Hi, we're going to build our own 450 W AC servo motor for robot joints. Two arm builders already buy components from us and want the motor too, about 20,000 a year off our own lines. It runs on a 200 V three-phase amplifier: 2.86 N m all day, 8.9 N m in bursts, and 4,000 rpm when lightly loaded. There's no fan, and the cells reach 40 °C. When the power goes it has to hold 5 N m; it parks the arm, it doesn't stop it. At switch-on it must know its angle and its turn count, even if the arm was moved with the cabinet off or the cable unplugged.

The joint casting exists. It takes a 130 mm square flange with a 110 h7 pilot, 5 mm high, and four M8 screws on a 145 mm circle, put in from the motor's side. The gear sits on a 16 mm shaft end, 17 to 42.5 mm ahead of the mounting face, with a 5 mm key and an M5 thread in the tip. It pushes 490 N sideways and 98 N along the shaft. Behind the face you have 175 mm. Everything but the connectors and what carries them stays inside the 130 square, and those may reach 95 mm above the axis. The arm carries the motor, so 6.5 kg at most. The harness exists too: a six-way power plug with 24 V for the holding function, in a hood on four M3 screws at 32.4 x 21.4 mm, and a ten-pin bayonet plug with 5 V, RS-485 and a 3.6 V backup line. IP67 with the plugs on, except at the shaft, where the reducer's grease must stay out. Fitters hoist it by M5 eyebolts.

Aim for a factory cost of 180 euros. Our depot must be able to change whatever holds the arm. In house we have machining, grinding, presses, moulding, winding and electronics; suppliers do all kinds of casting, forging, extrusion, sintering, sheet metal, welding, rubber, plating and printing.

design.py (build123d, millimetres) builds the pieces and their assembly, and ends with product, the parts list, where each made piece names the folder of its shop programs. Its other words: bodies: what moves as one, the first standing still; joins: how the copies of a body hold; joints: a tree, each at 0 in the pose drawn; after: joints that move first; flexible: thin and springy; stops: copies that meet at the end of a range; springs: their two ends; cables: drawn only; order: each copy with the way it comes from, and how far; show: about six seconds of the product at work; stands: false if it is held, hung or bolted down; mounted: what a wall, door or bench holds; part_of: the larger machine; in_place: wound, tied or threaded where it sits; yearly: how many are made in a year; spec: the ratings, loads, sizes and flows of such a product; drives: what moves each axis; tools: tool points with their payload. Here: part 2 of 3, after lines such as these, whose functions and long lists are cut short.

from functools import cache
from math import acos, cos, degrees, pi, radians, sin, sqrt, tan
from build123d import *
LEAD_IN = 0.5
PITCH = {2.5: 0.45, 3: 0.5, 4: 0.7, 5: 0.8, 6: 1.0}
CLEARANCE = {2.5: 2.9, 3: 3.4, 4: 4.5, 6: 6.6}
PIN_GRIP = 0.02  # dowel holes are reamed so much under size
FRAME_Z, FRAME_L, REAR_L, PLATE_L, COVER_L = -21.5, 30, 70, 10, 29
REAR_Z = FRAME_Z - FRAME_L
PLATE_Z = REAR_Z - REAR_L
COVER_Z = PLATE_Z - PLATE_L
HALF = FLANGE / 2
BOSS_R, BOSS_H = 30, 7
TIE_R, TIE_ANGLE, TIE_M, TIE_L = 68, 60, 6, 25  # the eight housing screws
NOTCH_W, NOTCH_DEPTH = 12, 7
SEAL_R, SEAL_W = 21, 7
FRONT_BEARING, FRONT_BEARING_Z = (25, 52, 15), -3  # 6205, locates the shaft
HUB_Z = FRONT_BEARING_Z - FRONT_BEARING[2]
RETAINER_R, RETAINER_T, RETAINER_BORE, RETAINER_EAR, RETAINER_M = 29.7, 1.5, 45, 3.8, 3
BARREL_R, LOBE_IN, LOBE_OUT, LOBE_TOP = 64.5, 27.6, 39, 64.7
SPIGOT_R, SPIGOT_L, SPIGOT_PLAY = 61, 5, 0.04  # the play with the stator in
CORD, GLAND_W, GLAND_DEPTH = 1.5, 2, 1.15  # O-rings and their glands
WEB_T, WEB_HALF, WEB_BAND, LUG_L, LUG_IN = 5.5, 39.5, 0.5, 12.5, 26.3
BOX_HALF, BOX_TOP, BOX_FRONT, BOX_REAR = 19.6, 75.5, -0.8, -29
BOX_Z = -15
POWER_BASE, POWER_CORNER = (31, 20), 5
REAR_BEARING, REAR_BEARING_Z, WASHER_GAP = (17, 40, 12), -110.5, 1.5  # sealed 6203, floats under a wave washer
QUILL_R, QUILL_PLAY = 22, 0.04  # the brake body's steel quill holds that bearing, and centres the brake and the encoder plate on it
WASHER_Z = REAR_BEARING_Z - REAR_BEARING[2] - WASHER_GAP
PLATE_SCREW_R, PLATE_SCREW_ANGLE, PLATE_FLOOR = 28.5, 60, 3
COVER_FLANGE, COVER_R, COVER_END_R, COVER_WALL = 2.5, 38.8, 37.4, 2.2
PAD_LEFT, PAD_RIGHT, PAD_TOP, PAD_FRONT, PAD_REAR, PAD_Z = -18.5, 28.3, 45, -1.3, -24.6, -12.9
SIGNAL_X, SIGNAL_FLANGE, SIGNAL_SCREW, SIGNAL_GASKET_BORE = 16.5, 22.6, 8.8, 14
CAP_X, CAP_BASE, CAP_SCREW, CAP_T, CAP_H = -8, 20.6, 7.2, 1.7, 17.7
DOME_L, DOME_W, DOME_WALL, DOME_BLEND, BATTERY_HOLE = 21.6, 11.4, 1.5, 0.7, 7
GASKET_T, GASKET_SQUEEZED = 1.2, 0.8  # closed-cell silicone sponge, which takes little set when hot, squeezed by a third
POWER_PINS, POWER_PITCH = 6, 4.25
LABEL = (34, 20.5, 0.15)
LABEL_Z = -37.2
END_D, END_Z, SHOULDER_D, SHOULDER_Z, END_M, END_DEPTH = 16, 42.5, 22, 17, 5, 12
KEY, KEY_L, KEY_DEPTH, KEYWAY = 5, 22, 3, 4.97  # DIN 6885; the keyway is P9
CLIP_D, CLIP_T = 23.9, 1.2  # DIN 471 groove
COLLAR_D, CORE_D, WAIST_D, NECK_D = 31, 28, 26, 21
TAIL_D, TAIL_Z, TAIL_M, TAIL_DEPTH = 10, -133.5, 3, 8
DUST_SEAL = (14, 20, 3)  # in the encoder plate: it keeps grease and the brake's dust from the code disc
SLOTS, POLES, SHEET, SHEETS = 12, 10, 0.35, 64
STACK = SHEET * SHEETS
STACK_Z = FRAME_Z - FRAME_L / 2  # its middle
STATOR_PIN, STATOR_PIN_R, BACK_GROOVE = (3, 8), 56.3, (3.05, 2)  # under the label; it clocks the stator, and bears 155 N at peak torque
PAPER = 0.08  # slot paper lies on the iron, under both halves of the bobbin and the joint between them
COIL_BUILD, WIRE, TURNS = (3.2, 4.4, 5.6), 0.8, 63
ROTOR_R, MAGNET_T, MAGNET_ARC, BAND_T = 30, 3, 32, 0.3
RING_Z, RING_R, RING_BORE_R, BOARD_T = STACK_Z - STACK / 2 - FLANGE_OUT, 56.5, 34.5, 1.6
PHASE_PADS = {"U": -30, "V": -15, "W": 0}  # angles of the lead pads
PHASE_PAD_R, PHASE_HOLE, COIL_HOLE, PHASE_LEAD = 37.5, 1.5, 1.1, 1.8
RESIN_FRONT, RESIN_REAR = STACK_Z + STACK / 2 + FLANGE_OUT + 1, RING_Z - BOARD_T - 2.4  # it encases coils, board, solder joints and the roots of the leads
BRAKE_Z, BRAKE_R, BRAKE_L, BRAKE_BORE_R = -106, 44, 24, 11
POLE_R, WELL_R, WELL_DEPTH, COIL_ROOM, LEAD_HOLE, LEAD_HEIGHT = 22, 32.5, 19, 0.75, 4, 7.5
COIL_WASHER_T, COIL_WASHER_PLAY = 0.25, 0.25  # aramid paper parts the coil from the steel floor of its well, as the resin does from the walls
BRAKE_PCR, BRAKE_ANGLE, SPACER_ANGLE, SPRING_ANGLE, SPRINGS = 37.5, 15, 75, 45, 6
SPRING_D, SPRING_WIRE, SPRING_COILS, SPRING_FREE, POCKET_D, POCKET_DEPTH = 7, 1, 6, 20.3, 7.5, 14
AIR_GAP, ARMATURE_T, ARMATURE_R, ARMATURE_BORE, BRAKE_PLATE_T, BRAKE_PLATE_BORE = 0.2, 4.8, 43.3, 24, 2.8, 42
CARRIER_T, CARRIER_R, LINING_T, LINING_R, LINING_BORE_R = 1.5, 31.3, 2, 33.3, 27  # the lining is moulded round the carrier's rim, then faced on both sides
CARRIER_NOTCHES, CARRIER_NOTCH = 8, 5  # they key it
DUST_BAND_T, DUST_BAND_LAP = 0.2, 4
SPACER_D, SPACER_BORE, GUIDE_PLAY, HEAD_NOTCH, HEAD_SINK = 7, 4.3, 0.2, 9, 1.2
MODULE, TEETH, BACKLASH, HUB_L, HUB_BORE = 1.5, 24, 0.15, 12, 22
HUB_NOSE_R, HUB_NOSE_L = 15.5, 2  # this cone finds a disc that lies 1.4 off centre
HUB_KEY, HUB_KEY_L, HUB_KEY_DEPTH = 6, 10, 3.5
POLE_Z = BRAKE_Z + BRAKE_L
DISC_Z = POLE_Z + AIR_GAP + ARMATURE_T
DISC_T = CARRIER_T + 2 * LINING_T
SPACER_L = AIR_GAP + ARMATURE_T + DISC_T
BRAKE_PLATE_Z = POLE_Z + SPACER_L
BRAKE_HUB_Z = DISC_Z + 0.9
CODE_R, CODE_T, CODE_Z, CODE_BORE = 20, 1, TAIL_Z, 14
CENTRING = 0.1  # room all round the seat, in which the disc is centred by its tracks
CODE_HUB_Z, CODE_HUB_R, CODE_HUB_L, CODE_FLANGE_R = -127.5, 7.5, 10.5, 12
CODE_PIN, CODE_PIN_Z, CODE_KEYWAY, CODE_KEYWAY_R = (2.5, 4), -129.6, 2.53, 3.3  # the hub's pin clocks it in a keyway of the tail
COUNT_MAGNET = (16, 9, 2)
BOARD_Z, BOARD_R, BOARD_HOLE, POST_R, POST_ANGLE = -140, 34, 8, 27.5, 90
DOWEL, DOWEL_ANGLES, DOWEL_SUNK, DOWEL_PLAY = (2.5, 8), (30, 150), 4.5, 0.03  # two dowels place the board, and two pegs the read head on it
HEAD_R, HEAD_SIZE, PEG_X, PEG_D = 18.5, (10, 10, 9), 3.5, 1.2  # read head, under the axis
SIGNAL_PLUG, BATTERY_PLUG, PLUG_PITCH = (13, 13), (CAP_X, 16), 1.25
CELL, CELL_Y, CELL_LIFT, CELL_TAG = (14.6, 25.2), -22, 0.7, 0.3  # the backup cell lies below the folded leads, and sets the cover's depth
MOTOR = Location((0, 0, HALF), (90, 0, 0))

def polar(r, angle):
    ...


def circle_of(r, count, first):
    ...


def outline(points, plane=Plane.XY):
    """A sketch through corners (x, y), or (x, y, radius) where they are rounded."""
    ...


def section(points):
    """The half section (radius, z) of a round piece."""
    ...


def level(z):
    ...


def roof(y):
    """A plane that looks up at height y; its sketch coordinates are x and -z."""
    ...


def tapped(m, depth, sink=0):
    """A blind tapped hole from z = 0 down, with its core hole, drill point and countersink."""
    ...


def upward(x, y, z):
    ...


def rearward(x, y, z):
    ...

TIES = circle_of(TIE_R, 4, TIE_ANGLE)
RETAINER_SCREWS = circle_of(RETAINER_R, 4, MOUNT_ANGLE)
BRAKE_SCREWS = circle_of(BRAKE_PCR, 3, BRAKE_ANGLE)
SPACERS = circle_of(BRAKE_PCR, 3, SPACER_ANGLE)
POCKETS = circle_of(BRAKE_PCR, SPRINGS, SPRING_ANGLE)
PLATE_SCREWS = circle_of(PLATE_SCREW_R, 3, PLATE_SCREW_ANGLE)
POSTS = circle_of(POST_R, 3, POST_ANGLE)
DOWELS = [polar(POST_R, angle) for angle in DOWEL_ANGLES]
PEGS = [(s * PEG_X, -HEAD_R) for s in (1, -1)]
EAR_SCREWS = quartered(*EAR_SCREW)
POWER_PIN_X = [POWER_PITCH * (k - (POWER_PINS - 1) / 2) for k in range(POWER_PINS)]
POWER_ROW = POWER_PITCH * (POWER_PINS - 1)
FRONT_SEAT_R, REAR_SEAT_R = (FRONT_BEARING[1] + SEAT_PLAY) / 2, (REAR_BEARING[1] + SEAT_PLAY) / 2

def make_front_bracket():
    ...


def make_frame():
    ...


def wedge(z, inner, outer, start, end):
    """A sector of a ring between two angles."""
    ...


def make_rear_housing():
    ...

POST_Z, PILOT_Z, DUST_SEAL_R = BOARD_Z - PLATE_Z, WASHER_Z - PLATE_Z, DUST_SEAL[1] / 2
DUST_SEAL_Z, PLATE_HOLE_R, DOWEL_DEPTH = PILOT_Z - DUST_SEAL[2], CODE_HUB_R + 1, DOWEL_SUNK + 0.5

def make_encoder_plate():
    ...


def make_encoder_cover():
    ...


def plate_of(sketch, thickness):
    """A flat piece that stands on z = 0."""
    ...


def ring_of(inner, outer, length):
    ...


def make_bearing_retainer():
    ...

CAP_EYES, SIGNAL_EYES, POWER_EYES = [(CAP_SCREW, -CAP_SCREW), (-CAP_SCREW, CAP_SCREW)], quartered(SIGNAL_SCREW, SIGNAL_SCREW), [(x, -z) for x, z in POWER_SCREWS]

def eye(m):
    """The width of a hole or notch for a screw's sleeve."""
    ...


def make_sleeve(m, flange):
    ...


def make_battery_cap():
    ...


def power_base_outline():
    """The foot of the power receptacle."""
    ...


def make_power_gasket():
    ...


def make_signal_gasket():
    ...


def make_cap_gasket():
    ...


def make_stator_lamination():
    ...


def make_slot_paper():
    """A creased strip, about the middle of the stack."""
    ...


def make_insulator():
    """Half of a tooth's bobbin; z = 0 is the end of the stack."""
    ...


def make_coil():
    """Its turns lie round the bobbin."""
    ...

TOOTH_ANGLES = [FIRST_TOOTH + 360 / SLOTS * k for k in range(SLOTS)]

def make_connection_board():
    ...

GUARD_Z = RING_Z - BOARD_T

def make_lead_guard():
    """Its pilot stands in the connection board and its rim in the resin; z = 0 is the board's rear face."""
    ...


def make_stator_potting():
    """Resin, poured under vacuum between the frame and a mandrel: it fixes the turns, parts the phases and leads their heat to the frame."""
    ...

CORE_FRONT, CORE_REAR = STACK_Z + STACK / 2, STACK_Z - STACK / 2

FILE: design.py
FRONT_SEAT, REAR_SEAT, CORE_SEAT, HUB_SEAT = FRONT_BEARING[0] + 0.01, REAR_BEARING[0] + 0.01, CORE_D + 0.05, HUB_BORE + 0.03  # k5, k5, knurled, shrunk
HUB_SHOULDER_Z, REAR_END_Z = BRAKE_HUB_Z + HUB_L, REAR_BEARING_Z - REAR_BEARING[2] - 0.5
CLIP_Z = FRONT_BEARING_Z + CLIP_T + 0.1
# (diameter, z of its outer end), from each end of the shaft up to the collar
FRONT_STEPS = [(END_D, END_Z), (SHOULDER_D, SHOULDER_Z), (FRONT_SEAT, -0.3), (COLLAR_D, HUB_Z)]
REAR_STEPS = [(TAIL_D - 0.02, TAIL_Z), (DUST_SEAL[0], CODE_HUB_Z + 0.5), (REAR_SEAT, REAR_END_Z), (NECK_D, REAR_BEARING_Z), (HUB_SEAT, BRAKE_HUB_Z),
              (WAIST_D, HUB_SHOULDER_Z), (CORE_SEAT, CORE_REAR - 1), (COLLAR_D, CORE_FRONT)]
KEY_Z, HUB_KEY_Z, CODE_KEYWAY_Z = END_Z - KEY_L, BRAKE_HUB_Z + HUB_L / 2, CODE_PIN_Z + 0.4


def stepped(steps, way):
    """The contour (radius, z) of one end of the shaft, with a chamfer on every step."""
    points = []
    for (below, _), (d, z) in zip([(0, 0), *steps], steps):
        edge = min(LEAD_IN, round((d - below) / 4, 1))
        points += [(below / 2, z), (d / 2 - edge, z), (d / 2, z + way * edge)]
    return points


def make_shaft():
    with BuildPart() as shaft:
        revolve(section(stepped(FRONT_STEPS, -1) + stepped(REAR_STEPS, 1)[::-1]), Axis.Z)
        revolve(section([(CLIP_D / 2, FRONT_BEARING_Z), (15, FRONT_BEARING_Z), (15, CLIP_Z), (CLIP_D / 2, CLIP_Z)]), Axis.Z, mode=Mode.SUBTRACT)
        with BuildSketch(roof(END_D / 2 - KEY_DEPTH)):
            with Locations((0, -KEY_Z - (KEY_L + KEY) / 2)):
                SlotOverall(KEY_L + KEY, KEYWAY, rotation=90)
        with BuildSketch(roof(HUB_BORE / 2 - HUB_KEY_DEPTH)):
            with Locations((0, -HUB_KEY_Z)):
                SlotOverall(HUB_KEY_L, HUB_KEY, rotation=90)
        with BuildSketch(roof(CODE_KEYWAY_R)):
            with Locations((0, -TAIL_Z)):
                SlotCenterToCenter(2 * (CODE_KEYWAY_Z - TAIL_Z), CODE_KEYWAY, rotation=90)
        extrude(amount=5, mode=Mode.SUBTRACT)
        with Locations((0, 0, END_Z)):
            add(tapped(END_M, END_DEPTH, 7), mode=Mode.SUBTRACT)
        with Locations(rearward(0, 0, TAIL_Z)):
            add(tapped(TAIL_M, TAIL_DEPTH, 4.5), mode=Mode.SUBTRACT)
    return shaft.part


def rotor_outline():
    with BuildSketch() as sketch:
        Circle(ROTOR_R)
        with PolarLocations(ROTOR_R, POLES, 180 / POLES):
            RectangleRounded(2, 1.8, 0.3)  # ribs that space the magnets
        Circle(CORE_D / 2, mode=Mode.SUBTRACT)
    return sketch.sketch


def make_rotor_lamination():
    return plate_of(rotor_outline(), SHEET)


def make_magnet():
    return plate_of(wedge(0, ROTOR_R + 0.03, ROTOR_R + MAGNET_T, -MAGNET_ARC / 2, MAGNET_ARC / 2), STACK)


def make_magnet_band():
    return ring_of(ROTOR_R + MAGNET_T + 0.02, ROTOR_R + MAGNET_T + BAND_T, STACK)


# ---------------------------------------------------------------- brake

# For service, a puller in the three plate screws' holes bears on the shaft's tail and draws off housing, brake and bearing together:
# the quill's floor, 0.5 clear of the bearing at work, then pushes on its inner ring, and the balls carry nothing.
QUILL_END, QUILL_FLOOR, QUILL_SEAT_R = WASHER_Z + 0.3 - BRAKE_Z, REAR_BEARING_Z + 0.5 - BRAKE_Z, QUILL_R - QUILL_PLAY / 2
BRAKE_BACK = [(QUILL_SEAT_R - 0.3, QUILL_END), (QUILL_SEAT_R, QUILL_END + 0.3), (QUILL_SEAT_R, 0), (BRAKE_R - LEAD_IN, 0), (BRAKE_R, LEAD_IN)]
REAR_BEARING_BORE = [(REAR_SEAT_R + LEAD_IN, QUILL_END), (REAR_SEAT_R, QUILL_END + LEAD_IN), (REAR_SEAT_R, QUILL_FLOOR), (BRAKE_BORE_R, QUILL_FLOOR)]
SPACER_THREAD = 8.5


def make_brake_body():
    """The electromagnet's pot, with the rear bearing's quill; z = 0 is the face that bears on the rear housing."""
    with BuildPart() as body:
        revolve(section([*REAR_BEARING_BORE[::-1], *BRAKE_BACK, (BRAKE_R, BRAKE_L - LEAD_IN), (BRAKE_R - LEAD_IN, BRAKE_L), (WELL_R, BRAKE_L), (WELL_R, BRAKE_L - WELL_DEPTH),
                         (POLE_R, BRAKE_L - WELL_DEPTH), (POLE_R, BRAKE_L), (BRAKE_BORE_R, BRAKE_L)]), Axis.Z)
        with Locations(*[(x, y, BRAKE_L) for x, y in BRAKE_SCREWS]):
            CounterBoreHole(CLEARANCE[4] / 2, POCKET_D / 2, HEAD_SINK)
        with Locations(*[(x, y, BRAKE_L) for x, y in POCKETS]):
            Hole(POCKET_D / 2, POCKET_DEPTH)
        with Locations(*[(x, y, BRAKE_L) for x, y in SPACERS]):
            add(tapped(4, SPACER_THREAD), mode=Mode.SUBTRACT)
        with Locations(upward(0, BRAKE_R, LEAD_HEIGHT)):
            Hole(LEAD_HOLE / 2, BRAKE_R - WELL_R + 1)
    return body.part


def coil_washer_outline():
    with BuildSketch() as sketch:
        Circle(WELL_R - COIL_WASHER_PLAY)
        Circle(POLE_R + COIL_WASHER_PLAY, mode=Mode.SUBTRACT)
    return sketch.sketch


def make_coil_washer():
    return plate_of(coil_washer_outline(), COIL_WASHER_T)


def make_brake_coil():
    return ring_of(POLE_R + COIL_ROOM, WELL_R - COIL_ROOM, WELL_DEPTH - 2)


def make_brake_potting():
    with BuildPart() as resin:
        add(ring_of(POLE_R, WELL_R, WELL_DEPTH - 0.5))
        # it lines the hole through which the leads leave
        with Locations(upward(0, WELL_R - 2, LEAD_HEIGHT - BRAKE_L + WELL_DEPTH)):
            Cylinder(LEAD_HOLE / 2 - 0.02, BRAKE_R - WELL_R + 3, align=(Align.CENTER, Align.CENTER, Align.MIN))
            Cylinder(LEAD_HOLE / 2 - 0.45, BRAKE_R - WELL_R + 3, align=(Align.CENTER, Align.CENTER, Align.MIN), mode=Mode.SUBTRACT)
        add(make_coil_washer(), mode=Mode.SUBTRACT)
        with Locations((0, 0, COIL_WASHER_T)):
            add(make_brake_coil(), mode=Mode.SUBTRACT)
    return resin.part


def notched_disc(rim, bore, notches):
    """A brake plate with open notches: (width, angle of the first of three)."""
    with BuildSketch() as sketch:
        Circle(rim)
        for width, angle in notches:
            with PolarLocations(BRAKE_PCR + 6, 3, angle):
                SlotCenterToCenter(12, width, mode=Mode.SUBTRACT)
        fillet([v for v in sketch.vertices() if Vector(v).length > rim - 0.01 and abs(v.Y) > 0.1], 2)
        Circle(bore / 2, mode=Mode.SUBTRACT)
    return sketch.sketch


def armature_outline():
    return notched_disc(ARMATURE_R, ARMATURE_BORE, [(SPACER_D + GUIDE_PLAY, SPACER_ANGLE), (HEAD_NOTCH, BRAKE_ANGLE)])


def brake_plate_outline():
    with BuildSketch() as sketch:
        add(notched_disc(BRAKE_R, BRAKE_PLATE_BORE, [(HEAD_NOTCH, BRAKE_ANGLE)]))
        with Locations(*SPACERS):
            Circle(CLEARANCE[4] / 2, mode=Mode.SUBTRACT)
    return sketch.sketch


def make_armature():
    return plate_of(armature_outline(), ARMATURE_T)


def make_brake_plate():
    return plate_of(brake_plate_outline(), BRAKE_PLATE_T)


def make_dust_band():
    """It closes the gap between brake body and plate, clear of the armature."""
    return ring_of(BRAKE_R, BRAKE_R + DUST_BAND_T, DUST_BAND_LAP + SPACER_L + BRAKE_PLATE_T)


def make_brake_spacer():
    return ring_of(SPACER_BORE / 2, SPACER_D / 2, SPACER_L)


def make_brake_spring():
    return ring_of(SPRING_D / 2 - SPRING_WIRE, SPRING_D / 2, POCKET_DEPTH + AIR_GAP)


def involute(root, tip, thinner):
    """A toothed disc of the spline's module, with a tooth on +x."""
    pitch = MODULE * TEETH / 2
    base = pitch * cos(radians(20))

    def half(r):
        slope = acos(min(base / r, 1))
        return degrees((pi * MODULE / 4 - thinner / 2) / pitch + tan(radians(20)) - radians(20) - tan(slope) + slope)

    start = max(root, base)
    with BuildSketch() as sketch:
        with BuildLine():
            for k in range(TEETH):
                at = 360 / TEETH * k
                for s in (-1, 1):
                    if root < base:
                        Line(polar(root, at + s * half(base)), polar(base, at + s * half(base)))
                    ThreePointArc(*[polar(r, at + s * half(r)) for r in (start, (start + tip) / 2, tip)])
                Line(polar(tip, at - half(tip)), polar(tip, at + half(tip)))
                Line(polar(root, at + half(start)), polar(root, at + 360 / TEETH - half(start)))
        make_face()
    return sketch.sketch


HUB_TIP_R, HUB_KEYWAY = MODULE * (TEETH / 2 + 1), HUB_BORE / 2 + 2.8
HUB_NOSE = [(HUB_NOSE_R, 0), (HUB_TIP_R + 0.5, HUB_NOSE_L * (1 + 0.5 / (HUB_TIP_R - HUB_NOSE_R)))]


def make_brake_hub():
    with BuildPart() as hub:
        extrude(involute(MODULE * (TEETH / 2 - 1.25), HUB_TIP_R, BACKLASH), amount=HUB_L, dir=(0, 0, 1))
        revolve(section([(0, 0), *HUB_NOSE, (HUB_TIP_R + 0.5, HUB_L - 1.5), (HUB_TIP_R - 1, HUB_L), (0, HUB_L)]), Axis.Z, mode=Mode.INTERSECT)
        revolve(section([(0, 0), (HUB_BORE / 2 + LEAD_IN, 0), (HUB_BORE / 2, LEAD_IN), (HUB_BORE / 2, HUB_L - LEAD_IN), (HUB_BORE / 2 + LEAD_IN, HUB_L), (0, HUB_L)]), Axis.Z, mode=Mode.SUBTRACT)
        with BuildSketch():
            Rectangle(HUB_KEYWAY, HUB_KEY, align=(Align.MIN, Align.CENTER))
        extrude(amount=HUB_L, mode=Mode.SUBTRACT)
    return hub.part


def carrier_rim():
    with BuildSketch() as sketch:
        Circle(CARRIER_R)
        with PolarLocations(CARRIER_R, CARRIER_NOTCHES, 180 / CARRIER_NOTCHES):
            Circle(CARRIER_NOTCH / 2, mode=Mode.SUBTRACT)
        fillet([v for v in sketch.vertices() if Vector(v).length > CARRIER_R - 0.01 and abs(v.Y) > 0.1], 1)
    return sketch.sketch


def carrier_outline():
    with BuildSketch() as sketch:
        add(carrier_rim())
        add(involute(MODULE * (TEETH / 2 - 0.6), HUB_TIP_R + 0.3, -0.05), mode=Mode.SUBTRACT)
    return sketch.sketch


def make_disc_carrier():
    return plate_of(carrier_outline(), CARRIER_T)


def make_brake_lining(stock=0.0):
    """Both friction faces, joined round the carrier's rim and through its notches; as moulded, it has stock on each."""
    with BuildPart() as lining:
        edge = LINING_R - (DISC_T / 2 + stock) * tan(radians(1))
        revolve(section([(LINING_BORE_R, -stock), (edge, -stock), (LINING_R, DISC_T / 2), (edge, DISC_T + stock), (LINING_BORE_R, DISC_T + stock)]), Axis.Z)
        extrude(level(LINING_T) * carrier_rim(), amount=CARRIER_T, dir=(0, 0, 1), mode=Mode.SUBTRACT)
    return lining.part


# ---------------------------------------------------------------- encoder

# The hub's own z points to the rear, from the end that faces the bearing.
CODE_SEAT, TAIL_SEAT = CODE_HUB_Z - CODE_Z, CODE_HUB_Z - TAIL_Z
MAGNET_SEAT, HUB_WEB, HUB_RECESS = CODE_HUB_L - COUNT_MAGNET[2], 1.5, 6
CODE_HUB_REAR = [(COUNT_MAGNET[1] / 2 - 0.33, CODE_HUB_L), (COUNT_MAGNET[1] / 2 - 0.03, CODE_HUB_L - 0.3), (COUNT_MAGNET[1] / 2 - 0.03, MAGNET_SEAT), (CODE_BORE / 2 - CENTRING - 0.3, MAGNET_SEAT),
                 (CODE_BORE / 2 - CENTRING, MAGNET_SEAT - 0.3), (CODE_BORE / 2 - CENTRING, CODE_SEAT), (CODE_FLANGE_R, CODE_SEAT)]
CODE_HUB_FRONT = [(CODE_HUB_R - 0.3, 0), (CODE_HUB_R, 0.3), (CODE_HUB_R, CODE_SEAT - 2), (CODE_FLANGE_R, CODE_SEAT - 2)]
CODE_HUB_BORE = [(TAIL_D / 2 + 0.3, 0), (TAIL_D / 2, 0.3), (TAIL_D / 2, TAIL_SEAT), (CLEARANCE[TAIL_M] / 2, TAIL_SEAT)]


def make_encoder_hub():
    with BuildPart() as hub:
        revolve(section([*CODE_HUB_FRONT, *CODE_HUB_REAR[::-1], (HUB_RECESS / 2, CODE_HUB_L), (HUB_RECESS / 2, TAIL_SEAT + HUB_WEB),
                         (CLEARANCE[TAIL_M] / 2, TAIL_SEAT + HUB_WEB), *CODE_HUB_BORE[::-1]]), Axis.Z)
        with Locations(upward(0, CODE_HUB_R, CODE_HUB_Z - CODE_PIN_Z)):
            Hole((CODE_PIN[0] - PIN_GRIP) / 2, CODE_PIN[1])
    return hub.part


def make_encoder_board():
    """Its top faces the cover, so its x is the motor's -x."""
    with BuildPart() as board:
        with BuildSketch():
            Circle(BOARD_R)
            Circle(BOARD_HOLE / 2, mode=Mode.SUBTRACT)
            with Locations(*[(-x, y) for x, y in POSTS]):
                Circle(2.7 / 2, mode=Mode.SUBTRACT)
            for spots, d in ((DOWELS, DOWEL[0]), (PEGS, PEG_D)):
                with Locations(*[(-x, y) for x, y in spots]):
                    Circle((d + DOWEL_PLAY) / 2, mode=Mode.SUBTRACT)
        extrude(amount=BOARD_T)
    return board.part


def make_read_head():
    wide, deep, high = HEAD_SIZE
    with BuildPart() as head:
        Box(wide, deep, high, align=(Align.CENTER, Align.CENTER, Align.MIN))
        with Locations((0, HEAD_R - CODE_R - 0.8, CODE_Z - CODE_T / 2 - BOARD_Z)):
            Box(wide, deep, CODE_T + 1, align=(Align.CENTER, Align.MIN, Align.CENTER), mode=Mode.SUBTRACT)
        with Locations((PEG_X, 0), (-PEG_X, 0)):
            Cylinder(PEG_D / 2, BOARD_T - 0.2, align=(Align.CENTER, Align.CENTER, Align.MAX))
    return head.part


def make_header(poles):
    """JST GH side-entry header; its mouth faces +y."""
    with BuildPart() as header:
        Box(PLUG_PITCH * poles + 3.25, 4.1, 4.25, align=(Align.CENTER, Align.CENTER, Align.MIN))
        with Locations((0, 0.5, 2.1)):
            Box(PLUG_PITCH * poles + 1.3, 3.1, 2.7, mode=Mode.SUBTRACT)
    return header.part


def make_plug(poles):
    with BuildPart() as plug:
        with Locations((0, 1.8, 2.1)):
            Box(PLUG_PITCH * poles + 1.25, 5.7, 2.65)
        with Locations((0, 3.4, 4)):
            Box(min(poles, 4), 2.5, 1.6)  # latch and key
    return plug.part


def make_backup_cell():
    """A 1/2AA cell that lies along x, on two solder tags."""
    d, long = CELL
    with BuildPart() as cell:
        with Locations(Location((0, 0, d / 2 + CELL_LIFT), (0, 90, 0))):
            Cylinder(d / 2, long)
        for s in (1, -1):
            for wide, high in ((CELL_TAG, d / 2), (3, CELL_TAG)):
                with Locations((s * (long + wide) / 2, 0, 0)):
                    Box(wide, 4, high, align=(Align.CENTER, Align.CENTER, Align.MIN))
    return cell.part


# ---------------------------------------------------------------- bought parts

def make_cap_screw(m, length):
    """ISO 4762."""
    head, key = {3: (5.5, 2.5), 4: (7, 3), 6: (10, 5)}[m]
    with BuildPart() as screw:
        revolve(section([(0, -length), (0.4 * m, -length), (m / 2, m / 10 - length), (m / 2, 0), (head / 2, 0), (head / 2, 0.9 * m), (0.45 * head, m), (0, m)]), Axis.Z)
        with BuildSketch(level(m)):
            RegularPolygon(key / 2, 6, major_radius=False)
        extrude(amount=-0.55 * m, mode=Mode.SUBTRACT)
    return screw.part


def make_pan_screw(m, length, washers=0.0):
    """ISO 7045, with captive washers of that height under the head."""
    head, high = {2.5: (5, 2.1), 3: (5.6, 2.4)}[m]
    stack = [(head / 2 + 0.2, 0), (head / 2 + 0.2, washers / 2), (head / 2 - 0.3, washers / 2), (head / 2 - 0.3, washers)] if washers else []
    with BuildPart() as screw:
        revolve(section([(0, washers - length), (0.38 * m, washers - length), (m / 2, washers + 0.12 * m - length), (m / 2, 0), *stack, (head / 2, washers),
                         (head / 2, washers + high, 0.55 * high), (0, washers + high)]), Axis.Z)
        with BuildSketch(level(washers + high)):
            Rectangle(0.55 * head, 0.14 * head)
            Rectangle(0.14 * head, 0.55 * head)
        extrude(amount=-0.6 * high, mode=Mode.SUBTRACT)
    return screw.part


def make_dowel(d, length):
    """ISO 2338."""
    with BuildPart() as dowel:
        Cylinder(d / 2, length, align=(Align.CENTER, Align.CENTER, Align.MIN))
        chamfer(dowel.edges().filter_by(GeomType.CIRCLE), d / 10)
    return dowel.part


def make_bearing(size, ring):
    bore, outside, width = size
    split = bore / 2 + 0.16 * (outside - bore)
    if ring == "inner":
        return ring_of(bore / 2, split, width)
    with BuildPart() as outer:
        rim = outside / 2
        revolve(section([(split + 0.3, 0.4), (rim - 4, 0.4), (rim - 4, 0), (rim - 0.3, 0), (rim, 0.3), (rim, width - 0.3), (rim - 0.3, width), (rim - 4, width),
                         (rim - 4, width - 0.4), (split + 0.3, width - 0.4)]), Axis.Z)
    return outer.part


def make_o_ring(bore):
    with BuildPart() as ring:
        Torus((bore + CORD) / 2, CORD / 2)
    return ring.part


def make_oil_seal():
    lip, top = SHOULDER_D / 2, SEAL_W - 0.2
    with BuildPart() as seal:
        revolve(section([(SEAL_R - 1.5, 0), (SEAL_R - 0.3, 0), (SEAL_R + 0.1, 0.6), (SEAL_R + 0.1, top - 0.4), (SEAL_R - 0.4, top), (18.6, top), (18.4, top - 0.6), (17.6, top - 0.6), (17.4, top),
                         (13.2, top), (12.8, top - 0.7), (lip - 0.04, top - 0.4), (lip + 0.9, top - 2), (lip - 0.15, 2), (lip + 0.8, 0.8), (lip + 2.8, 0.8), (lip + 2.2, top - 2.4), (SEAL_R - 1.5, top - 2.4)]), Axis.Z)
        # dimples in the ring groove, and two slots beside the lip
        with Locations(*[(x, y, top) for x, y in circle_of(18, 3, 10)]):
            Hole(0.8, 0.9)
        with Locations((0, 0, top)), PolarLocations(15.3, 2, 244, 8, endpoint=True):
            Box(2, 0.7, 1, mode=Mode.SUBTRACT)
    return seal.part


def make_dust_seal():
    lip, rim, wide = DUST_SEAL[0] / 2, DUST_SEAL_R, DUST_SEAL[2]
    with BuildPart() as seal:
        revolve(section([(lip + 0.8, 0), (rim - 0.3, 0), (rim + 0.08, 0.5), (rim + 0.08, wide), (rim - 1, wide), (rim - 1, 1), (lip + 1.2, 1), (lip + 0.5, wide - 0.7), (lip - 0.12, wide - 1)]), Axis.Z)
    return seal.part


def make_key(width, length, square_end=False):
    """DIN 6885, lying along y from its round end."""
    with BuildPart() as key:
        with BuildSketch():
            with Locations((0, -length / 2)):
                SlotOverall(length, width, rotation=90)
            if square_end:
                with Locations((0, width / 2 - length)):
                    Rectangle(width, width)
        extrude(amount=width)
    return key.part


def make_circlip():
    with BuildPart() as clip:
        with BuildSketch():
            with Locations((0, -0.6)):
                Circle(CLIP_D / 2 + 2.4)
            with Locations((-3, 14.2), (3, 14.2)):
                Circle(2.1)
                Circle(1, mode=Mode.SUBTRACT)
            Circle(CLIP_D / 2, mode=Mode.SUBTRACT)
            Rectangle(1.6, 20, align=(Align.CENTER, Align.MIN), mode=Mode.SUBTRACT)
        extrude(amount=CLIP_T)
    return clip.part


def make_wave_washer():
    """Four waves, 2.6 high when free and 1.5 as fitted: it preloads both bearings with 115 N, more than the rated thrust."""
    strip, rise = 0.4, WASHER_GAP + 0.3 - 0.4
    with BuildPart() as washer:
        for k in range(8):
            sections = []
            for step in range(7):
                angle = 45 * k + 7.5 * step
                z = rise / 2 * (1 - cos(radians(4 * angle))) - 0.15
                sections.append(outline([(16.6, z), (19.6, z), (19.6, z + strip), (16.6, z + strip)], Plane.XZ.rotated((0, 0, angle))))
            loft(sections)
    return washer.part


def make_label():
    wide, long, thick = LABEL
    with BuildPart() as label:
        with BuildSketch(roof(BARREL_R - 4)):
            RectangleRounded(wide, long, 1.2)
        extrude(amount=5)
        Cylinder(BARREL_R + thick, 2 * long, mode=Mode.INTERSECT)
        Cylinder(BARREL_R, 2 * long, mode=Mode.SUBTRACT)
    return label.part


POWER_BASE_T, POWER_SHROUD, TAB_T = 1.2, (25.8, 7, 6), 0.5
# Inside, the receptacle has a socket for the phases and one for the brake. Each pin stands in a well of its own, which puts
# 10 mm of creepage between 200 V and 24 V. The phases' wells are round and the brake's square, and the first of each has a key
SOCKET_L, SOCKET_T, SOCKET_WELL, POWER_TAIL, PLUG_L = 15, 5, 7, 13.5, 6
CATCH_Z, CATCH_DEPTH = 3.5, 0.5
PLUGS = {"phase": (POWER_PIN_X[2:5], 1), "brake": (POWER_PIN_X[:2], -1)}  # its pins, and the side of its latch


def wells_outline(plug, play=0.0):
    pins = PLUGS[plug][0]
    with BuildSketch() as sketch:
        with Locations(*[(x, 0) for x in pins]):
            if plug == "phase":
                Circle(1.7 - play)
            else:
                Rectangle(3 - 2 * play, 3 - 2 * play)
        with Locations((pins[0] - 1.6, 1.6)):
            Rectangle(2 + 2 * play, 1 + 2 * play, rotation=45, mode=Mode.SUBTRACT)
    return sketch.sketch


def latch_x(plug):
    return PLUGS[plug][0][-1] - POWER_PITCH / 2


def make_power_receptacle():
    wide, deep, high = POWER_SHROUD
    with BuildPart() as body:
        extrude(power_base_outline(), amount=POWER_BASE_T)
        with BuildSketch():
            RectangleRounded(wide, deep, 0.8)
            with Locations((-10, -deep / 2), (10, deep / 2)):
                Rectangle(1.2, 2.4)  # keys
        extrude(amount=high)
        with Locations((-POWER_BASE[0] / 2, 0, POWER_BASE_T)):
            Box(1.6, 4.5, POWER_BASE_T, mode=Mode.SUBTRACT)  # notch in the foot
        with BuildSketch():
            SlotCenterToCenter(POWER_ROW, SOCKET_T)
        extrude(amount=-SOCKET_L)
        for plug, (_, side) in PLUGS.items():
            extrude(level(-SOCKET_L) * wells_outline(plug), amount=SOCKET_WELL, mode=Mode.SUBTRACT)
            with Locations((latch_x(plug), side * SOCKET_T / 2, CATCH_Z - SOCKET_L)):
                Box(2.2, 2 * CATCH_DEPTH + 0.1, 2.4, align=(Align.CENTER, Align.CENTER, Align.MIN), mode=Mode.SUBTRACT)
        with BuildSketch(level(POWER_BASE_T)):
            RectangleRounded(wide - 1.6, deep - 1.6, 0.4)
            with Locations((0, deep / 4)):
                Rectangle(0.7, deep / 2 + 1, mode=Mode.SUBTRACT)
        extrude(amount=high, mode=Mode.SUBTRACT)
        with Locations(*[(x, 0) for x in POWER_PIN_X]):
            Hole(0.75)
        with Locations(*POWER_EYES):
            Hole(eye(3) / 2)
        add(make_earth_tab(), mode=Mode.SUBTRACT)
    return body.part


def make_inner_plug(plug):
    """A latching crimp housing; z = 0 is the socket's mouth, and x is the receptacle's."""
    pins, side = PLUGS[plug]
    face = SOCKET_T / 2
    latch = [(face, -PLUG_L), (face + 1.2, -PLUG_L), (face + 1.2, CATCH_Z + 2), (face + 0.3, CATCH_Z + 2), (face - CATCH_DEPTH, CATCH_Z + 0.4), (face - CATCH_DEPTH, CATCH_Z + 0.02),
             (face + 0.4, CATCH_Z + 0.02), (face + 0.4, 1.2 - PLUG_L), (face, 1.2 - PLUG_L)]
    with BuildPart() as housing:
        with BuildSketch(), Locations((sum(pins) / len(pins), 0)):
            RectangleRounded(POWER_PITCH * len(pins) - 0.3, SOCKET_T, 1.8)
        extrude(amount=-PLUG_L)
        extrude(wells_outline(plug, 0.05), amount=SOCKET_WELL - 0.3)
        extrude(outline([(side * y, z) for y, z in latch], Plane.YZ.offset(latch_x(plug))), amount=1, both=True)
        with Locations(*[(x, 0) for x in pins]):
            Hole(1)
    return housing.part


def make_earth_tab():
    """It bonds the last pin to the housing: the screw clamps it onto a tinned sleeve that stands on the bare top of the box, inside the seal of the plug's hood."""
    x, y = POWER_EYES[0]
    with BuildPart() as tab:
        with BuildSketch(level(POWER_BASE_T)):
            add(outline([(x - 3.2, y - 3.2, 3), (x + 5.6, y - 3.2, 3), (x + 5.6, y + 3), (POWER_PIN_X[-1] + 1.2, y + 3), (POWER_PIN_X[-1] + 1.2, 1.4), (POWER_PIN_X[-1] - 1.4, 1.4),
                         (POWER_PIN_X[-1] - 1.4, y + 3.1), (x - 3.2, y + 3.1, 3)]))
            with Locations((x, y)):
                Circle(1.6, mode=Mode.SUBTRACT)
            with Locations((POWER_PIN_X[-1], 0)):
                Circle(0.75, mode=Mode.SUBTRACT)
        extrude(amount=TAB_T)
    return tab.part


def make_power_pin():
    """It is plugged at both ends."""
    with BuildPart() as pin:
        revolve(section([(0, -POWER_TAIL), (0.75, -POWER_TAIL, 0.4), (0.75, 5.3, 0.6), (0, 5.3)]), Axis.Z)
    return pin.part


def make_signal_pin():
    """It has a round tip, and a solder cup below the body that it stands in."""
    with BuildPart() as pin:
        revolve(section([(0, -SIGNAL_TAIL), (0.65, -SIGNAL_TAIL), (0.65, -5), (0.4, -5), (0.4, 6.2, 0.3), (0, 6.2)]), Axis.Z)
    return pin.part


SIGNAL_T, SIGNAL_TAIL = CAP_T, 7.5
SIGNAL_PINS = [(2.3 * (k - (count - 1) / 2), 2.3 * row) for row, count in ((-1, 3), (0, 4), (1, 3)) for k in range(count)]


def make_signal_receptacle():
    with BuildPart() as body:
        with BuildSketch():
            RectangleRounded(SIGNAL_FLANGE, SIGNAL_FLANGE, 2)
        extrude(amount=SIGNAL_T)
        revolve(section([(0, -5), (5.5, -5), (5.5, 0), (6.9, 0), (6.9, 9, 0.3), (5.7, 9), (5.7, 2.5), (0, 2.5)]), Axis.Z)
        # three bayonet ramps
        for angle in (-5, 115, 235):
            loft([wedge(z, 6.5, 7.8, angle, angle + span) for z, span in ((SIGNAL_T - 0.2, 100), (5, 100), (8.8, 68))], ruled=True)
        with Locations((5.6, 0, 5.7)):
            Box(1.2, 1.2, 6.4)  # key
        with Locations(*SIGNAL_PINS):
            Hole(0.4)
        with Locations(*SIGNAL_EYES):
            Hole(eye(2.5) / 2)
    return body.part


def make_battery_socket():
    """A rib on one wall lets the battery's plug in one way only."""
    with BuildPart() as socket:
        revolve(section([(0, -6), (BATTERY_HOLE / 2 - 0.4, -6), (BATTERY_HOLE / 2 - 0.07, -5.4), (BATTERY_HOLE / 2 - 0.07, 0), (BATTERY_HOLE / 2 + 0.4, 0), (BATTERY_HOLE / 2 + 0.4, 1), (0, 1)]), Axis.Z)
        with BuildSketch(level(1)):
            Rectangle(6, 4.5, rotation=45)
            Rectangle(4.8, 3.3, rotation=45, mode=Mode.SUBTRACT)
            with Locations(polar(1.4, 135)):
                Rectangle(1.2, 1.2, rotation=45)
        extrude(amount=6)
        with Locations((0.7, 0.7, 3), (-0.7, -0.7, 3)):
            Cylinder(0.3, 4)
    return socket.part


def at(x, y, z, angle=0):
    return MOTOR * Location((x, y, z), (0, 0, angle))


def turned_back(z, angle=0):
    """On the axis at z, with the piece's own z toward the rear."""
    return at(0, 0, z, angle) * Rot(180, 0, 0)


FRAME_RING, NECK_RING = 119.5, 73  # bores of the O-rings
POWER_FOOT, PAD_FOOT, GASKET_SUNK = BOX_TOP + GASKET_SQUEEZED, PAD_TOP + GASKET_SQUEEZED, (GASKET_T - GASKET_SQUEEZED) / 2
BOARD_TOP = BOARD_Z - BOARD_T
SEMS = 1  # height of the captive washers

if __name__ == "__main__":
    lamination, paper, insulator, coil = make_stator_lamination(), make_slot_paper(), make_insulator(), make_coil()
    rotor_sheet, magnet, spacer, spring, dowel = make_rotor_lamination(), make_magnet(), make_brake_spacer(), make_brake_spring(), make_dowel(*DOWEL)
    tie, m4x30, m4x20, m4x10, m3x8 = make_cap_screw(TIE_M, TIE_L), make_cap_screw(4, 30), make_cap_screw(4, 20), make_cap_screw(4, 10), make_cap_screw(3, 8)
    cover_screw, signal_screw, board_screw = make_pan_screw(3, 8), make_pan_screw(2.5, 8), make_pan_screw(2.5, 6)

    power_screw, cap_screw = make_pan_screw(3, 8, SEMS), make_pan_screw(2.5, 8, SEMS)
    frame_ring, neck_ring = make_o_ring(FRAME_RING), make_o_ring(NECK_RING)
    power_pin, signal_pin = make_power_pin(), make_signal_pin()
    power, signal, battery = MOTOR * upward(0, POWER_FOOT, BOX_Z + REAR_Z), MOTOR * upward(SIGNAL_X, PAD_FOOT, COVER_Z + PAD_Z), MOTOR * upward(CAP_X, PAD_FOOT, COVER_Z + PAD_Z)
    gasket, power_sleeve, flange_sleeve = Pos(0, 0, GASKET_SUNK - GASKET_T), make_sleeve(3, POWER_BASE_T), make_sleeve(2.5, CAP_T)
    assembly = Compound(children=[
        MOTOR * make_front_bracket(),  # Front bracket-1
        at(0, 0, FRAME_Z) * make_frame(),  # Frame-1
        at(0, 0, REAR_Z) * make_rear_housing(),  # Rear housing-1
        at(0, 0, PLATE_Z) * make_encoder_plate(),  # Encoder plate-1
        at(0, 0, COVER_Z) * make_encoder_cover(),  # Encoder cover-1
        *[at(x, y, -NOTCH_DEPTH) * tie for x, y in TIES],  # Housing screw
        *[MOTOR * rearward(x, y, REAR_Z - LUG_L) * tie for x, y in TIES],  # Housing screw
        *[at(0, 0, z) * frame_ring for z in (FRAME_Z + SPIGOT_L / 2, REAR_Z - SPIGOT_L / 2)],  # Frame O-ring
        *[at(0, 0, z) * neck_ring for z in (PLATE_Z + GLAND_DEPTH / 2, COVER_Z - GLAND_DEPTH / 2)],  # Encoder O-ring
        at(0, 0, LABEL_Z) * make_label(),  # Rating label-1
        at(0, 0, BOSS_H - SEAL_W) * make_oil_seal(),  # Oil seal-1
        at(0, 0, HUB_Z) * make_bearing(FRONT_BEARING, "outer"),  # Front bearing outer ring-1
        at(0, 0, HUB_Z) * make_bearing(FRONT_BEARING, "inner"),  # Front bearing inner ring-1
        at(0, 0, HUB_Z - RETAINER_T) * make_bearing_retainer(),  # Bearing retainer-1
        *[MOTOR * rearward(x, y, HUB_Z - RETAINER_T) * m3x8 for x, y in RETAINER_SCREWS],  # Retainer screw
        at(0, 0, FRONT_BEARING_Z) * make_circlip(),  # Circlip-1
        turned_back(REAR_BEARING_Z) * make_bearing(REAR_BEARING, "outer"),  # Rear bearing outer ring-1
        turned_back(REAR_BEARING_Z) * make_bearing(REAR_BEARING, "inner"),  # Rear bearing inner ring-1
        at(0, 0, WASHER_Z) * make_wave_washer(),  # Wave washer-1
        at(0, 0, PLATE_Z + DUST_SEAL_Z) * make_dust_seal(),  # Dust seal-1
        *[at(0, 0, CORE_REAR + SHEET * k, angle) * lamination for angle in TOOTH_ANGLES for k in range(SHEETS)],  # Stator lamination
        *[place * paper for angle in TOOTH_ANGLES for place in (at(0, 0, STACK_Z, angle), turned_back(STACK_Z, angle))],  # Slot paper
        *[place * insulator for angle in TOOTH_ANGLES for place in (at(0, 0, CORE_FRONT, angle), turned_back(CORE_REAR, angle))],  # Insulator
        *[at(0, 0, STACK_Z, angle) * coil for angle in TOOTH_ANGLES],  # Stator coil
        at(0, 0, GUARD_Z) * make_connection_board(),  # Connection board-1
        at(0, 0, GUARD_Z) * make_lead_guard(),  # Lead guard-1
        MOTOR * make_stator_potting(),  # Stator potting-1
        MOTOR * upward(0, STATOR_PIN_R, STACK_Z) * make_dowel(*STATOR_PIN),  # Stator pin-1
        MOTOR * make_shaft(),  # Shaft-1
        MOTOR * upward(0, END_D / 2 - KEY_DEPTH, KEY_Z) * make_key(KEY, KEY_L, True),  # Shaft key-1
        *[at(0, 0, CORE_FRONT - SHEET * (k + 1)) * rotor_sheet for k in range(SHEETS)],  # Rotor lamination
        *[at(0, 0, CORE_REAR, 360 / POLES * k) * magnet for k in range(POLES)],  # Rotor magnet
        at(0, 0, CORE_REAR) * make_magnet_band(),  # Magnet band-1
        MOTOR * upward(0, HUB_BORE / 2 - HUB_KEY_DEPTH, HUB_KEY_Z - HUB_KEY_L / 2) * make_key(HUB_KEY, HUB_KEY_L),  # Hub key-1
        at(0, 0, BRAKE_HUB_Z, 90) * make_brake_hub(),  # Brake hub-1
        at(0, 0, BRAKE_Z) * make_brake_body(),  # Brake body-1
        at(0, 0, POLE_Z - WELL_DEPTH) * make_coil_washer(),  # Coil washer-1
        at(0, 0, POLE_Z - WELL_DEPTH + COIL_WASHER_T) * make_brake_coil(),  # Brake coil-1
        at(0, 0, POLE_Z - WELL_DEPTH) * make_brake_potting(),  # Brake potting-1
        *[at(x, y, POLE_Z - POCKET_DEPTH) * spring for x, y in POCKETS],  # Brake spring
        *[at(x, y, POLE_Z) * spacer for x, y in SPACERS],  # Brake spacer
        at(0, 0, POLE_Z + AIR_GAP) * make_armature(),  # Armature-1
        at(0, 0, DISC_Z + LINING_T, 90) * make_disc_carrier(),  # Disc carrier-1
        at(0, 0, DISC_Z, 90) * make_brake_lining(),  # Brake lining-1
        at(0, 0, BRAKE_PLATE_Z) * make_brake_plate(),  # Brake plate-1
        at(0, 0, POLE_Z - DUST_BAND_LAP) * make_dust_band(),  # Dust band-1
        *[at(x, y, BRAKE_PLATE_Z + BRAKE_PLATE_T) * m4x20 for x, y in SPACERS],  # Spacer screw
        *[at(x, y, POLE_Z - HEAD_SINK) * m4x30 for x, y in BRAKE_SCREWS],  # Brake screw
        *[MOTOR * rearward(x, y, PLATE_Z - PLATE_FLOOR) * m4x10 for x, y in PLATE_SCREWS],  # Plate screw
        turned_back(CODE_HUB_Z, 180) * make_encoder_hub(),  # Encoder hub-1
        MOTOR * upward(0, CODE_HUB_R - CODE_PIN[1], CODE_PIN_Z) * make_dowel(*CODE_PIN),  # Hub pin-1
        turned_back(CODE_Z) * ring_of(CODE_BORE / 2, CODE_R, CODE_T),  # Code disc-1
        turned_back(CODE_HUB_Z - MAGNET_SEAT) * ring_of(COUNT_MAGNET[1] / 2, COUNT_MAGNET[0] / 2, COUNT_MAGNET[2]),  # Counter magnet-1
        turned_back(TAIL_Z - HUB_WEB) * m3x8,  # Hub screw-1
        turned_back(BOARD_Z, 180) * make_encoder_board(),  # Encoder board-1
        at(0, -HEAD_R, BOARD_Z) * make_read_head(),  # Read head-1
        at(*SIGNAL_PLUG, BOARD_TOP) * Rot(0, 180, 0) * make_header(7),  # Signal header-1
        at(*SIGNAL_PLUG, BOARD_TOP) * Rot(0, 180, 0) * make_plug(7),  # Signal plug-1
        at(*BATTERY_PLUG, BOARD_TOP) * Rot(0, 180, 0) * make_header(2),  # Battery header-1
        at(*BATTERY_PLUG, BOARD_TOP) * Rot(0, 180, 0) * make_plug(2),  # Battery plug-1
        at(0, CELL_Y, BOARD_TOP) * Rot(0, 180, 0) * make_backup_cell(),  # Backup cell-1
        *[MOTOR * rearward(x, y, BOARD_TOP) * board_screw for x, y in POSTS],  # Board screw
        *[MOTOR * rearward(x, y, BOARD_Z + DOWEL_SUNK) * dowel for x, y in DOWELS],  # Board dowel
        *[MOTOR * rearward(x, y, COVER_Z - COVER_FLANGE) * cover_screw for x, y in EAR_SCREWS],  # Cover screw
        power * gasket * make_power_gasket(),  # Power gasket-1
        power * make_power_receptacle(),  # Power receptacle-1
        power * make_earth_tab(),  # Earth tab-1
        *[power * Pos(x, 0, 0) * power_pin for x in POWER_PIN_X],  # Power pin
        *[power * Pos(x, y, -GASKET_SQUEEZED) * power_sleeve for x, y in POWER_EYES],  # Power sleeve
        *[power * Pos(x, y, POWER_BASE_T + tab) * power_screw for (x, y), tab in zip(POWER_EYES, (TAB_T, 0))],  # Power screw
        power * Pos(0, 0, -SOCKET_L) * make_inner_plug("phase"),  # Phase plug-1
        power * Pos(0, 0, -SOCKET_L) * make_inner_plug("brake"),  # Brake plug-1
        signal * gasket * make_signal_gasket(),  # Signal gasket-1
        signal * make_signal_receptacle(),  # Signal receptacle-1
        *[signal * Pos(x, y, 0) * signal_pin for x, y in SIGNAL_PINS],  # Signal pin
        *[signal * Pos(x, y, -GASKET_SQUEEZED) * flange_sleeve for x, y in SIGNAL_EYES],  # Flange sleeve
        *[signal * Pos(x, y, SIGNAL_T) * signal_screw for x, y in SIGNAL_EYES],  # Signal screw
        battery * Pos(0, 0, -GASKET_SQUEEZED) * make_battery_socket(),  # Battery socket-1
        battery * gasket * make_cap_gasket(),  # Cap gasket-1
        battery * make_battery_cap(),  # Battery cap-1
        *[battery * Pos(x, y, -GASKET_SQUEEZED) * flange_sleeve for x, y in CAP_EYES],  # Flange sleeve
        *[battery * Pos(x, y, CAP_T) * cap_screw for x, y in CAP_EYES],  # Cap screw
    ])


# ---------------------------------------------------------------- product

FRONT, REAR, UP = [0, -1, 0], [0, 1, 0], [0, 0, 1]


def world(x, y, z):
    return [round(x, 2), round(-z, 2), round(HALF + y, 2)]


def copies(name, count, first=1):
    return [f"{name}-{k}" for k in range(first, first + count)]


def segment(k):
    return copies("Stator lamination", SHEETS, k * SHEETS + 1)


def made(folder, material, finish):
    return {"folder": folder, "material": material, "finish": finish}


def bought(name, material, finish, grams):
    return {"bought": name, "material": material, "finish": finish, "grams": grams}


def sems(m, finish):
    return bought(f"pan head screw M{m}x8 with captive washers", "steel", finish, 0.7) | {"threads": [{"male": True, "d": m, "pitch": PITCH[m], "from": [0, 0, 0], "to": [0, 0, SEMS - 8]}]}


def put(names, way=None, travel=20):
    names = [names] if isinstance(names, str) else names
    return {"put": names, "from": way, "travel": travel} if way else {"put": names}


def lead(d, colour, *stations):
    """A wire through (point, direction) pairs in the motor's frame."""
    return {"d": d, "finish": f"{colour} plastic", "through": [["stator", world(*p), [w[0], -w[2], w[1]]] for p, w in stations]}


def along(r, angle, z, way):
    """A station on a circle about the axis, heading round it."""
    return (*polar(r, angle), z), (*[round(v, 3) for v in polar(way, angle + 90)], 0)


def into_plug(x):
    """The last stations of a power lead: up through its plug to the pin's inner end."""
    return [((x, POWER_FOOT - down, REAR_Z + BOX_Z), (0, 1, 0)) for down in (SOCKET_L + PLUG_L, POWER_TAIL)]


def phase_lead(phase, pin, lane, colour):
    """Out of the resin and round the guard in one arc, with no loop: drawn straight, it reaches its socket with the housing 40 short of home."""
    angle, x, z = PHASE_PADS[phase], POWER_PIN_X[pin], REAR_Z + BOX_Z
    root = [((*polar(PHASE_PAD_R, angle), depth), (0, 0, -1)) for depth in (GUARD_Z, RESIN_REAR)]
    bend = ((*polar(PHASE_PAD_R + 4, angle + 6), z), (*[round(v, 3) for v in polar(1, angle + 50)], 0))
    arc = [along(lane, turn, z, 1) for turn in (angle + 26, 45, degrees(acos((x + 10) / lane)))]
    return lead(PHASE_LEAD, colour, *root, bend, *arc, *into_plug(x))


def brake_lead(x, pin):
    """Out of the potting, and forward over the brake's rim."""
    out, lane = BRAKE_Z + LEAD_HEIGHT, BRAKE_R + 6.5
    return lead(1.3, "blue", ((x, WELL_R - COIL_ROOM, out), (0, 1, 0)), ((x, BRAKE_R + 1, out), (0, 1, 0)), ((x, lane, out + 5.5), (0, 0, 1)),
                ((POWER_PIN_X[pin], lane, REAR_Z + BOX_Z - 5), (0, 0, 1)), *into_plug(POWER_PIN_X[pin]))


def encoder_lead(plug, poles, pole, colour, *ends):
    """It lies folded in the cover, long enough to be plugged in before the cover goes on."""
    x, y, z = plug[0] + PLUG_PITCH * (pole - (poles - 1) / 2), plug[1] + 4.65, BOARD_TOP - 2.1
    return lead(0.8, colour, ((x, y, z), (0, 1, 0)), ((x, y + 2.5, z - 2.5), (0, 0, -1)), ((x, y, z - 5), (0, -1, 0)), ((x, -10, z - 5), (0, -1, 0)), ((x, -12.5, z - 7.5), (0, 0, -1)),
                ((x, -10, z - 10), (0, 1, 0)), ((x, y - 2, z - 10), (0, 1, 0)), *[(end, (0, 1, 0)) for end in ends])


ROTOR_SHEETS, MAGNETS = copies("Rotor lamination", SHEETS), copies("Rotor magnet", POLES)
POWER_UNIT = ["Power receptacle-1", "Earth tab-1", *copies("Power pin", POWER_PINS), *copies("Power sleeve", 2)]
SIGNAL_UNIT = ["Signal receptacle-1", *copies("Signal pin", len(SIGNAL_PINS))]
SIGNAL_WIRES = ((3, "red"), (0, "black"), (4, "light blue"), (1, "white"), (5, "orange"), (2, "grey"), (6, "green"))  # pin of the receptacle, colour
POWER_NAME, SIGNAL_NAME = "6-pin servo power receptacle 250 V 13 A with earth tab and keyed inner sockets", "10-pin bayonet encoder receptacle, JN1 type"
BLACK = "#1b1b1d paint"

product = {
    "name": "AC servo motor 450 W with holding brake and absolute encoder",
    "yearly": 20000,
    "part_of": "industrial robot",
    "stands": False,
    "mounted": ["Front bracket-1"],  # bolted to the joint's casting by its flange
    "pieces": {
        "Front bracket": made("front_bracket", "aluminium A380", BLACK),  # its turned face and pilot stay bare metal
        "Frame": made("frame", "aluminium 6063-T6", BLACK),
        "Rear housing": made("rear_housing", "aluminium A380", BLACK),
        "Encoder plate": made("encoder_plate", "aluminium A380", BLACK),
        "Encoder cover": made("encoder_cover", "aluminium A380", BLACK),
        "Bearing retainer": made("bearing_retainer", "steel DC01", "zinc steel"),
        "Stator lamination": made("stator_lamination", "electrical steel M270-35A", "steel"),
        "Insulator": made("insulator", "PBT-GF30 V0", "#e6dfc8 plastic"),
        "Lead guard": made("lead_guard", "PBT-GF30 V0", "#e6dfc8 plastic"),
        "Connection board": made("connection_board", "FR4", "green plastic"),
        "Shaft": made("shaft", "alloy steel 42CrMo4", "steel"),
        "Rotor lamination": made("rotor_lamination", "electrical steel M270-35A", "steel"),
        "Brake hub": made("brake_hub", "alloy steel 42CrMo4", "steel"),
        "Brake body": made("brake_body", "mild steel S235", "zinc steel"),
        "Coil washer": made("coil_washer", "card", "#efe6c8 plastic"),  # aramid insulating paper, class H
        "Brake spring": made("brake_spring", "spring steel", "steel"),
        "Brake spacer": made("brake_spacer", "cold-heading steel C10C", "blackened steel"),
        "Armature": made("armature", "mild steel S235", "blackened steel"),
        "Disc carrier": made("disc_carrier", "stainless steel 430", "stainless steel"),
        "Brake lining": made("brake_lining", "bakelite", "#6b4426 plastic"),  # asbestos-free phenolic friction compound, friction 0.35 or more
        "Brake plate": made("brake_plate", "mild steel S235", "blackened steel"),
        "Encoder hub": made("encoder_hub", "aluminium 6061-T6", "aluminium"),
        "Encoder board": made("encoder_board", "FR4", "green plastic"),
        "Battery cap": made("battery_cap", "PC V0", "#111112 plastic"),
        "Power gasket": made("power_gasket", "foam", "black rubber"),  # all three of closed-cell silicone sponge
        "Signal gasket": made("signal_gasket", "foam", "black rubber"),
        "Cap gasket": made("cap_gasket", "foam", "black rubber"),
        "Flange sleeve": bought("spacer sleeve 2.7 x 3.5 x 2.5, tinned", "brass C360", "tin", 0.1),
        "Housing screw": {"bought": f"ISO4762 M{TIE_M}x{TIE_L}", "finish": "blackened steel"},
        "Retainer screw": {"bought": "ISO4762 M3x8"},
        "Hub screw": {"bought": "ISO4762 M3x8"},
        "Spacer screw": {"bought": "ISO4762 M4x20"},
        "Brake screw": {"bought": "ISO4762 M4x30"},
        "Plate screw": {"bought": "ISO4762 M4x10"},
        "Board screw": {"bought": "ISO7045 M2.5x6"},
        "Cover screw": {"bought": "ISO7045 M3x8", "finish": "blackened steel"},
        "Signal screw": {"bought": "ISO7045 M2.5x8", "finish": "zinc steel"},
        "Stator pin": {"bought": "ISO2338 {}x{}".format(*STATOR_PIN)},
        "Hub pin": {"bought": "ISO2338 {}x{}".format(*CODE_PIN)},
        "Board dowel": {"bought": "ISO2338 {}x{}".format(*DOWEL)},
        "Power screw": sems(3, "nickel"),
        "Cap screw": sems(2.5, "zinc steel"),
        "Front bearing outer ring": {"bought": "BEARING 6205"},
        "Front bearing inner ring": {"bought": "BEARING 6205"},
        "Rear bearing outer ring": {"bought": "BEARING 6203"},
        "Rear bearing inner ring": {"bought": "BEARING 6203"},
        "Frame O-ring": {"bought": f"ORING {FRAME_RING}x{CORD}", "material": "rubber NBR"},
        "Encoder O-ring": {"bought": f"ORING {NECK_RING}x{CORD}", "material": "rubber NBR"},
        "Oil seal": bought("double-lip shaft seal 22 x 42 x 7, FKM", "rubber FKM", "#7d564c rubber", 14),
        "Dust seal": bought("single-lip shaft seal G 14 x 20 x 3", "rubber NBR", "black rubber", 1),
        "Circlip": bought("circlip DIN 471 25 x 1.2", "spring steel", "blackened steel", 2) | {"flexible": True},
        "Wave washer": bought("bearing preload wave washer 33 x 39 x 0.4, four waves, free height 2.6", "spring steel", "blackened steel", 1) | {"flexible": True},
        "Shaft key": bought("parallel key DIN 6885 AB 5 x 5 x 22", "steel C45", "steel", 4),
        "Hub key": bought("parallel key DIN 6885 A 6 x 6 x 10", "steel C45", "steel", 2.5),
        "Stator coil": bought(f"enamelled copper wire {WIRE} mm class F, {TURNS} turns", "copper", "copper", 25),
        "Slot paper": bought(f"aramid insulating paper {PAPER}, class H", "card", "#efe6c8 plastic", 0.04),
        "Stator potting": bought("filled epoxy potting resin, class F", "resin", "#3b2f28 plastic", 165),
        "Rotor magnet": bought("NdFeB arc magnet N42SH R33 x R30 x 22.4, nickel plated", "steel", "nickel", 9),
        "Magnet band": bought("glass-fibre banding tape, resin impregnated", "PBT-GF30", "#d8cf9c plastic", 2.5),
        "Brake coil": bought("self-bonding copper wire 0.3 mm, 1380 turns, brake coil 24 V 10 W", "copper", "copper", 150),
        "Brake potting": bought("epoxy potting resin, class F", "resin", "#27408b plastic", 11),
        "Dust band": bought("self-adhesive glass-cloth tape, class F", "fabric", "white plastic", 1),
        "Code disc": bought("chrome-on-glass absolute code disc 40 x 14 x 1", "glass", "glass", 2.8),
        "Counter magnet": bought("ring magnet 16 x 9 x 2, two poles across", "steel", "nickel", 2),
        "Read head": bought("optical read head with LED, grating and photodiodes, 5 V 0.2 W", "PBT-GF30", "black plastic", 1.5),
        "Signal header": bought("JST GH 7-pole connector", "PA6", "#efe8d6 plastic", 0.3),
        "Signal plug": bought("JST GH 7-pole connector", "PA6", "white plastic", 0.2),
        "Battery header": bought("JST GH 2-pole connector", "PA6", "#efe8d6 plastic", 0.1),
        "Battery plug": bought("JST GH 2-pole connector", "PA6", "white plastic", 0.1),
        "Backup cell": bought("lithium thionyl chloride cell 1/2AA 3.6 V 0.9 Ah, for use up to 125 C, with solder tags", "steel", "nickel", 10),
        "Battery socket": bought("polarised 2-pole panel socket for a backup battery, 3.6 V", "PA6", "white plastic", 0.5),
        "Power receptacle": bought(POWER_NAME, "PBT-GF30 V0", "#141415 plastic", 4.5),
        "Earth tab": bought(POWER_NAME, "brass C260", "brass", 0.3),
        "Power sleeve": bought(POWER_NAME, "brass C360", "tin", 0.1),
        "Power pin": bought(POWER_NAME, "brass C360", "gold", 0.3),
        "Phase plug": bought("3-pole latching crimp plug 250 V 13 A", "PA6", "white plastic", 1.2),
        "Brake plug": bought("2-pole latching crimp plug 250 V 13 A", "PA6", "white plastic", 0.8),
        "Signal receptacle": bought(SIGNAL_NAME, "PBT-GF30 V0", "#141415 plastic", 3),
        "Signal pin": bought(SIGNAL_NAME, "brass C360", "gold", 0.1),
        "Rating label": bought("self-adhesive polyester label 34 x 20.5", "PET", "white plastic", 0.1),
    },
    "bodies": {
        "stator": ["Front bracket-1"],
        "rotor": ["Shaft-1", "Shaft key-1", "Hub key-1", "Brake hub-1", "Circlip-1", "Front bearing inner ring-1", "Rear bearing inner ring-1", *ROTOR_SHEETS, *MAGNETS,
                  "Magnet band-1", "Encoder hub-1", "Hub pin-1", "Code disc-1", "Counter magnet-1", "Hub screw-1"],
        "armature": ["Armature-1"],
        "brake disc": ["Disc carrier-1", "Brake lining-1"],
    },
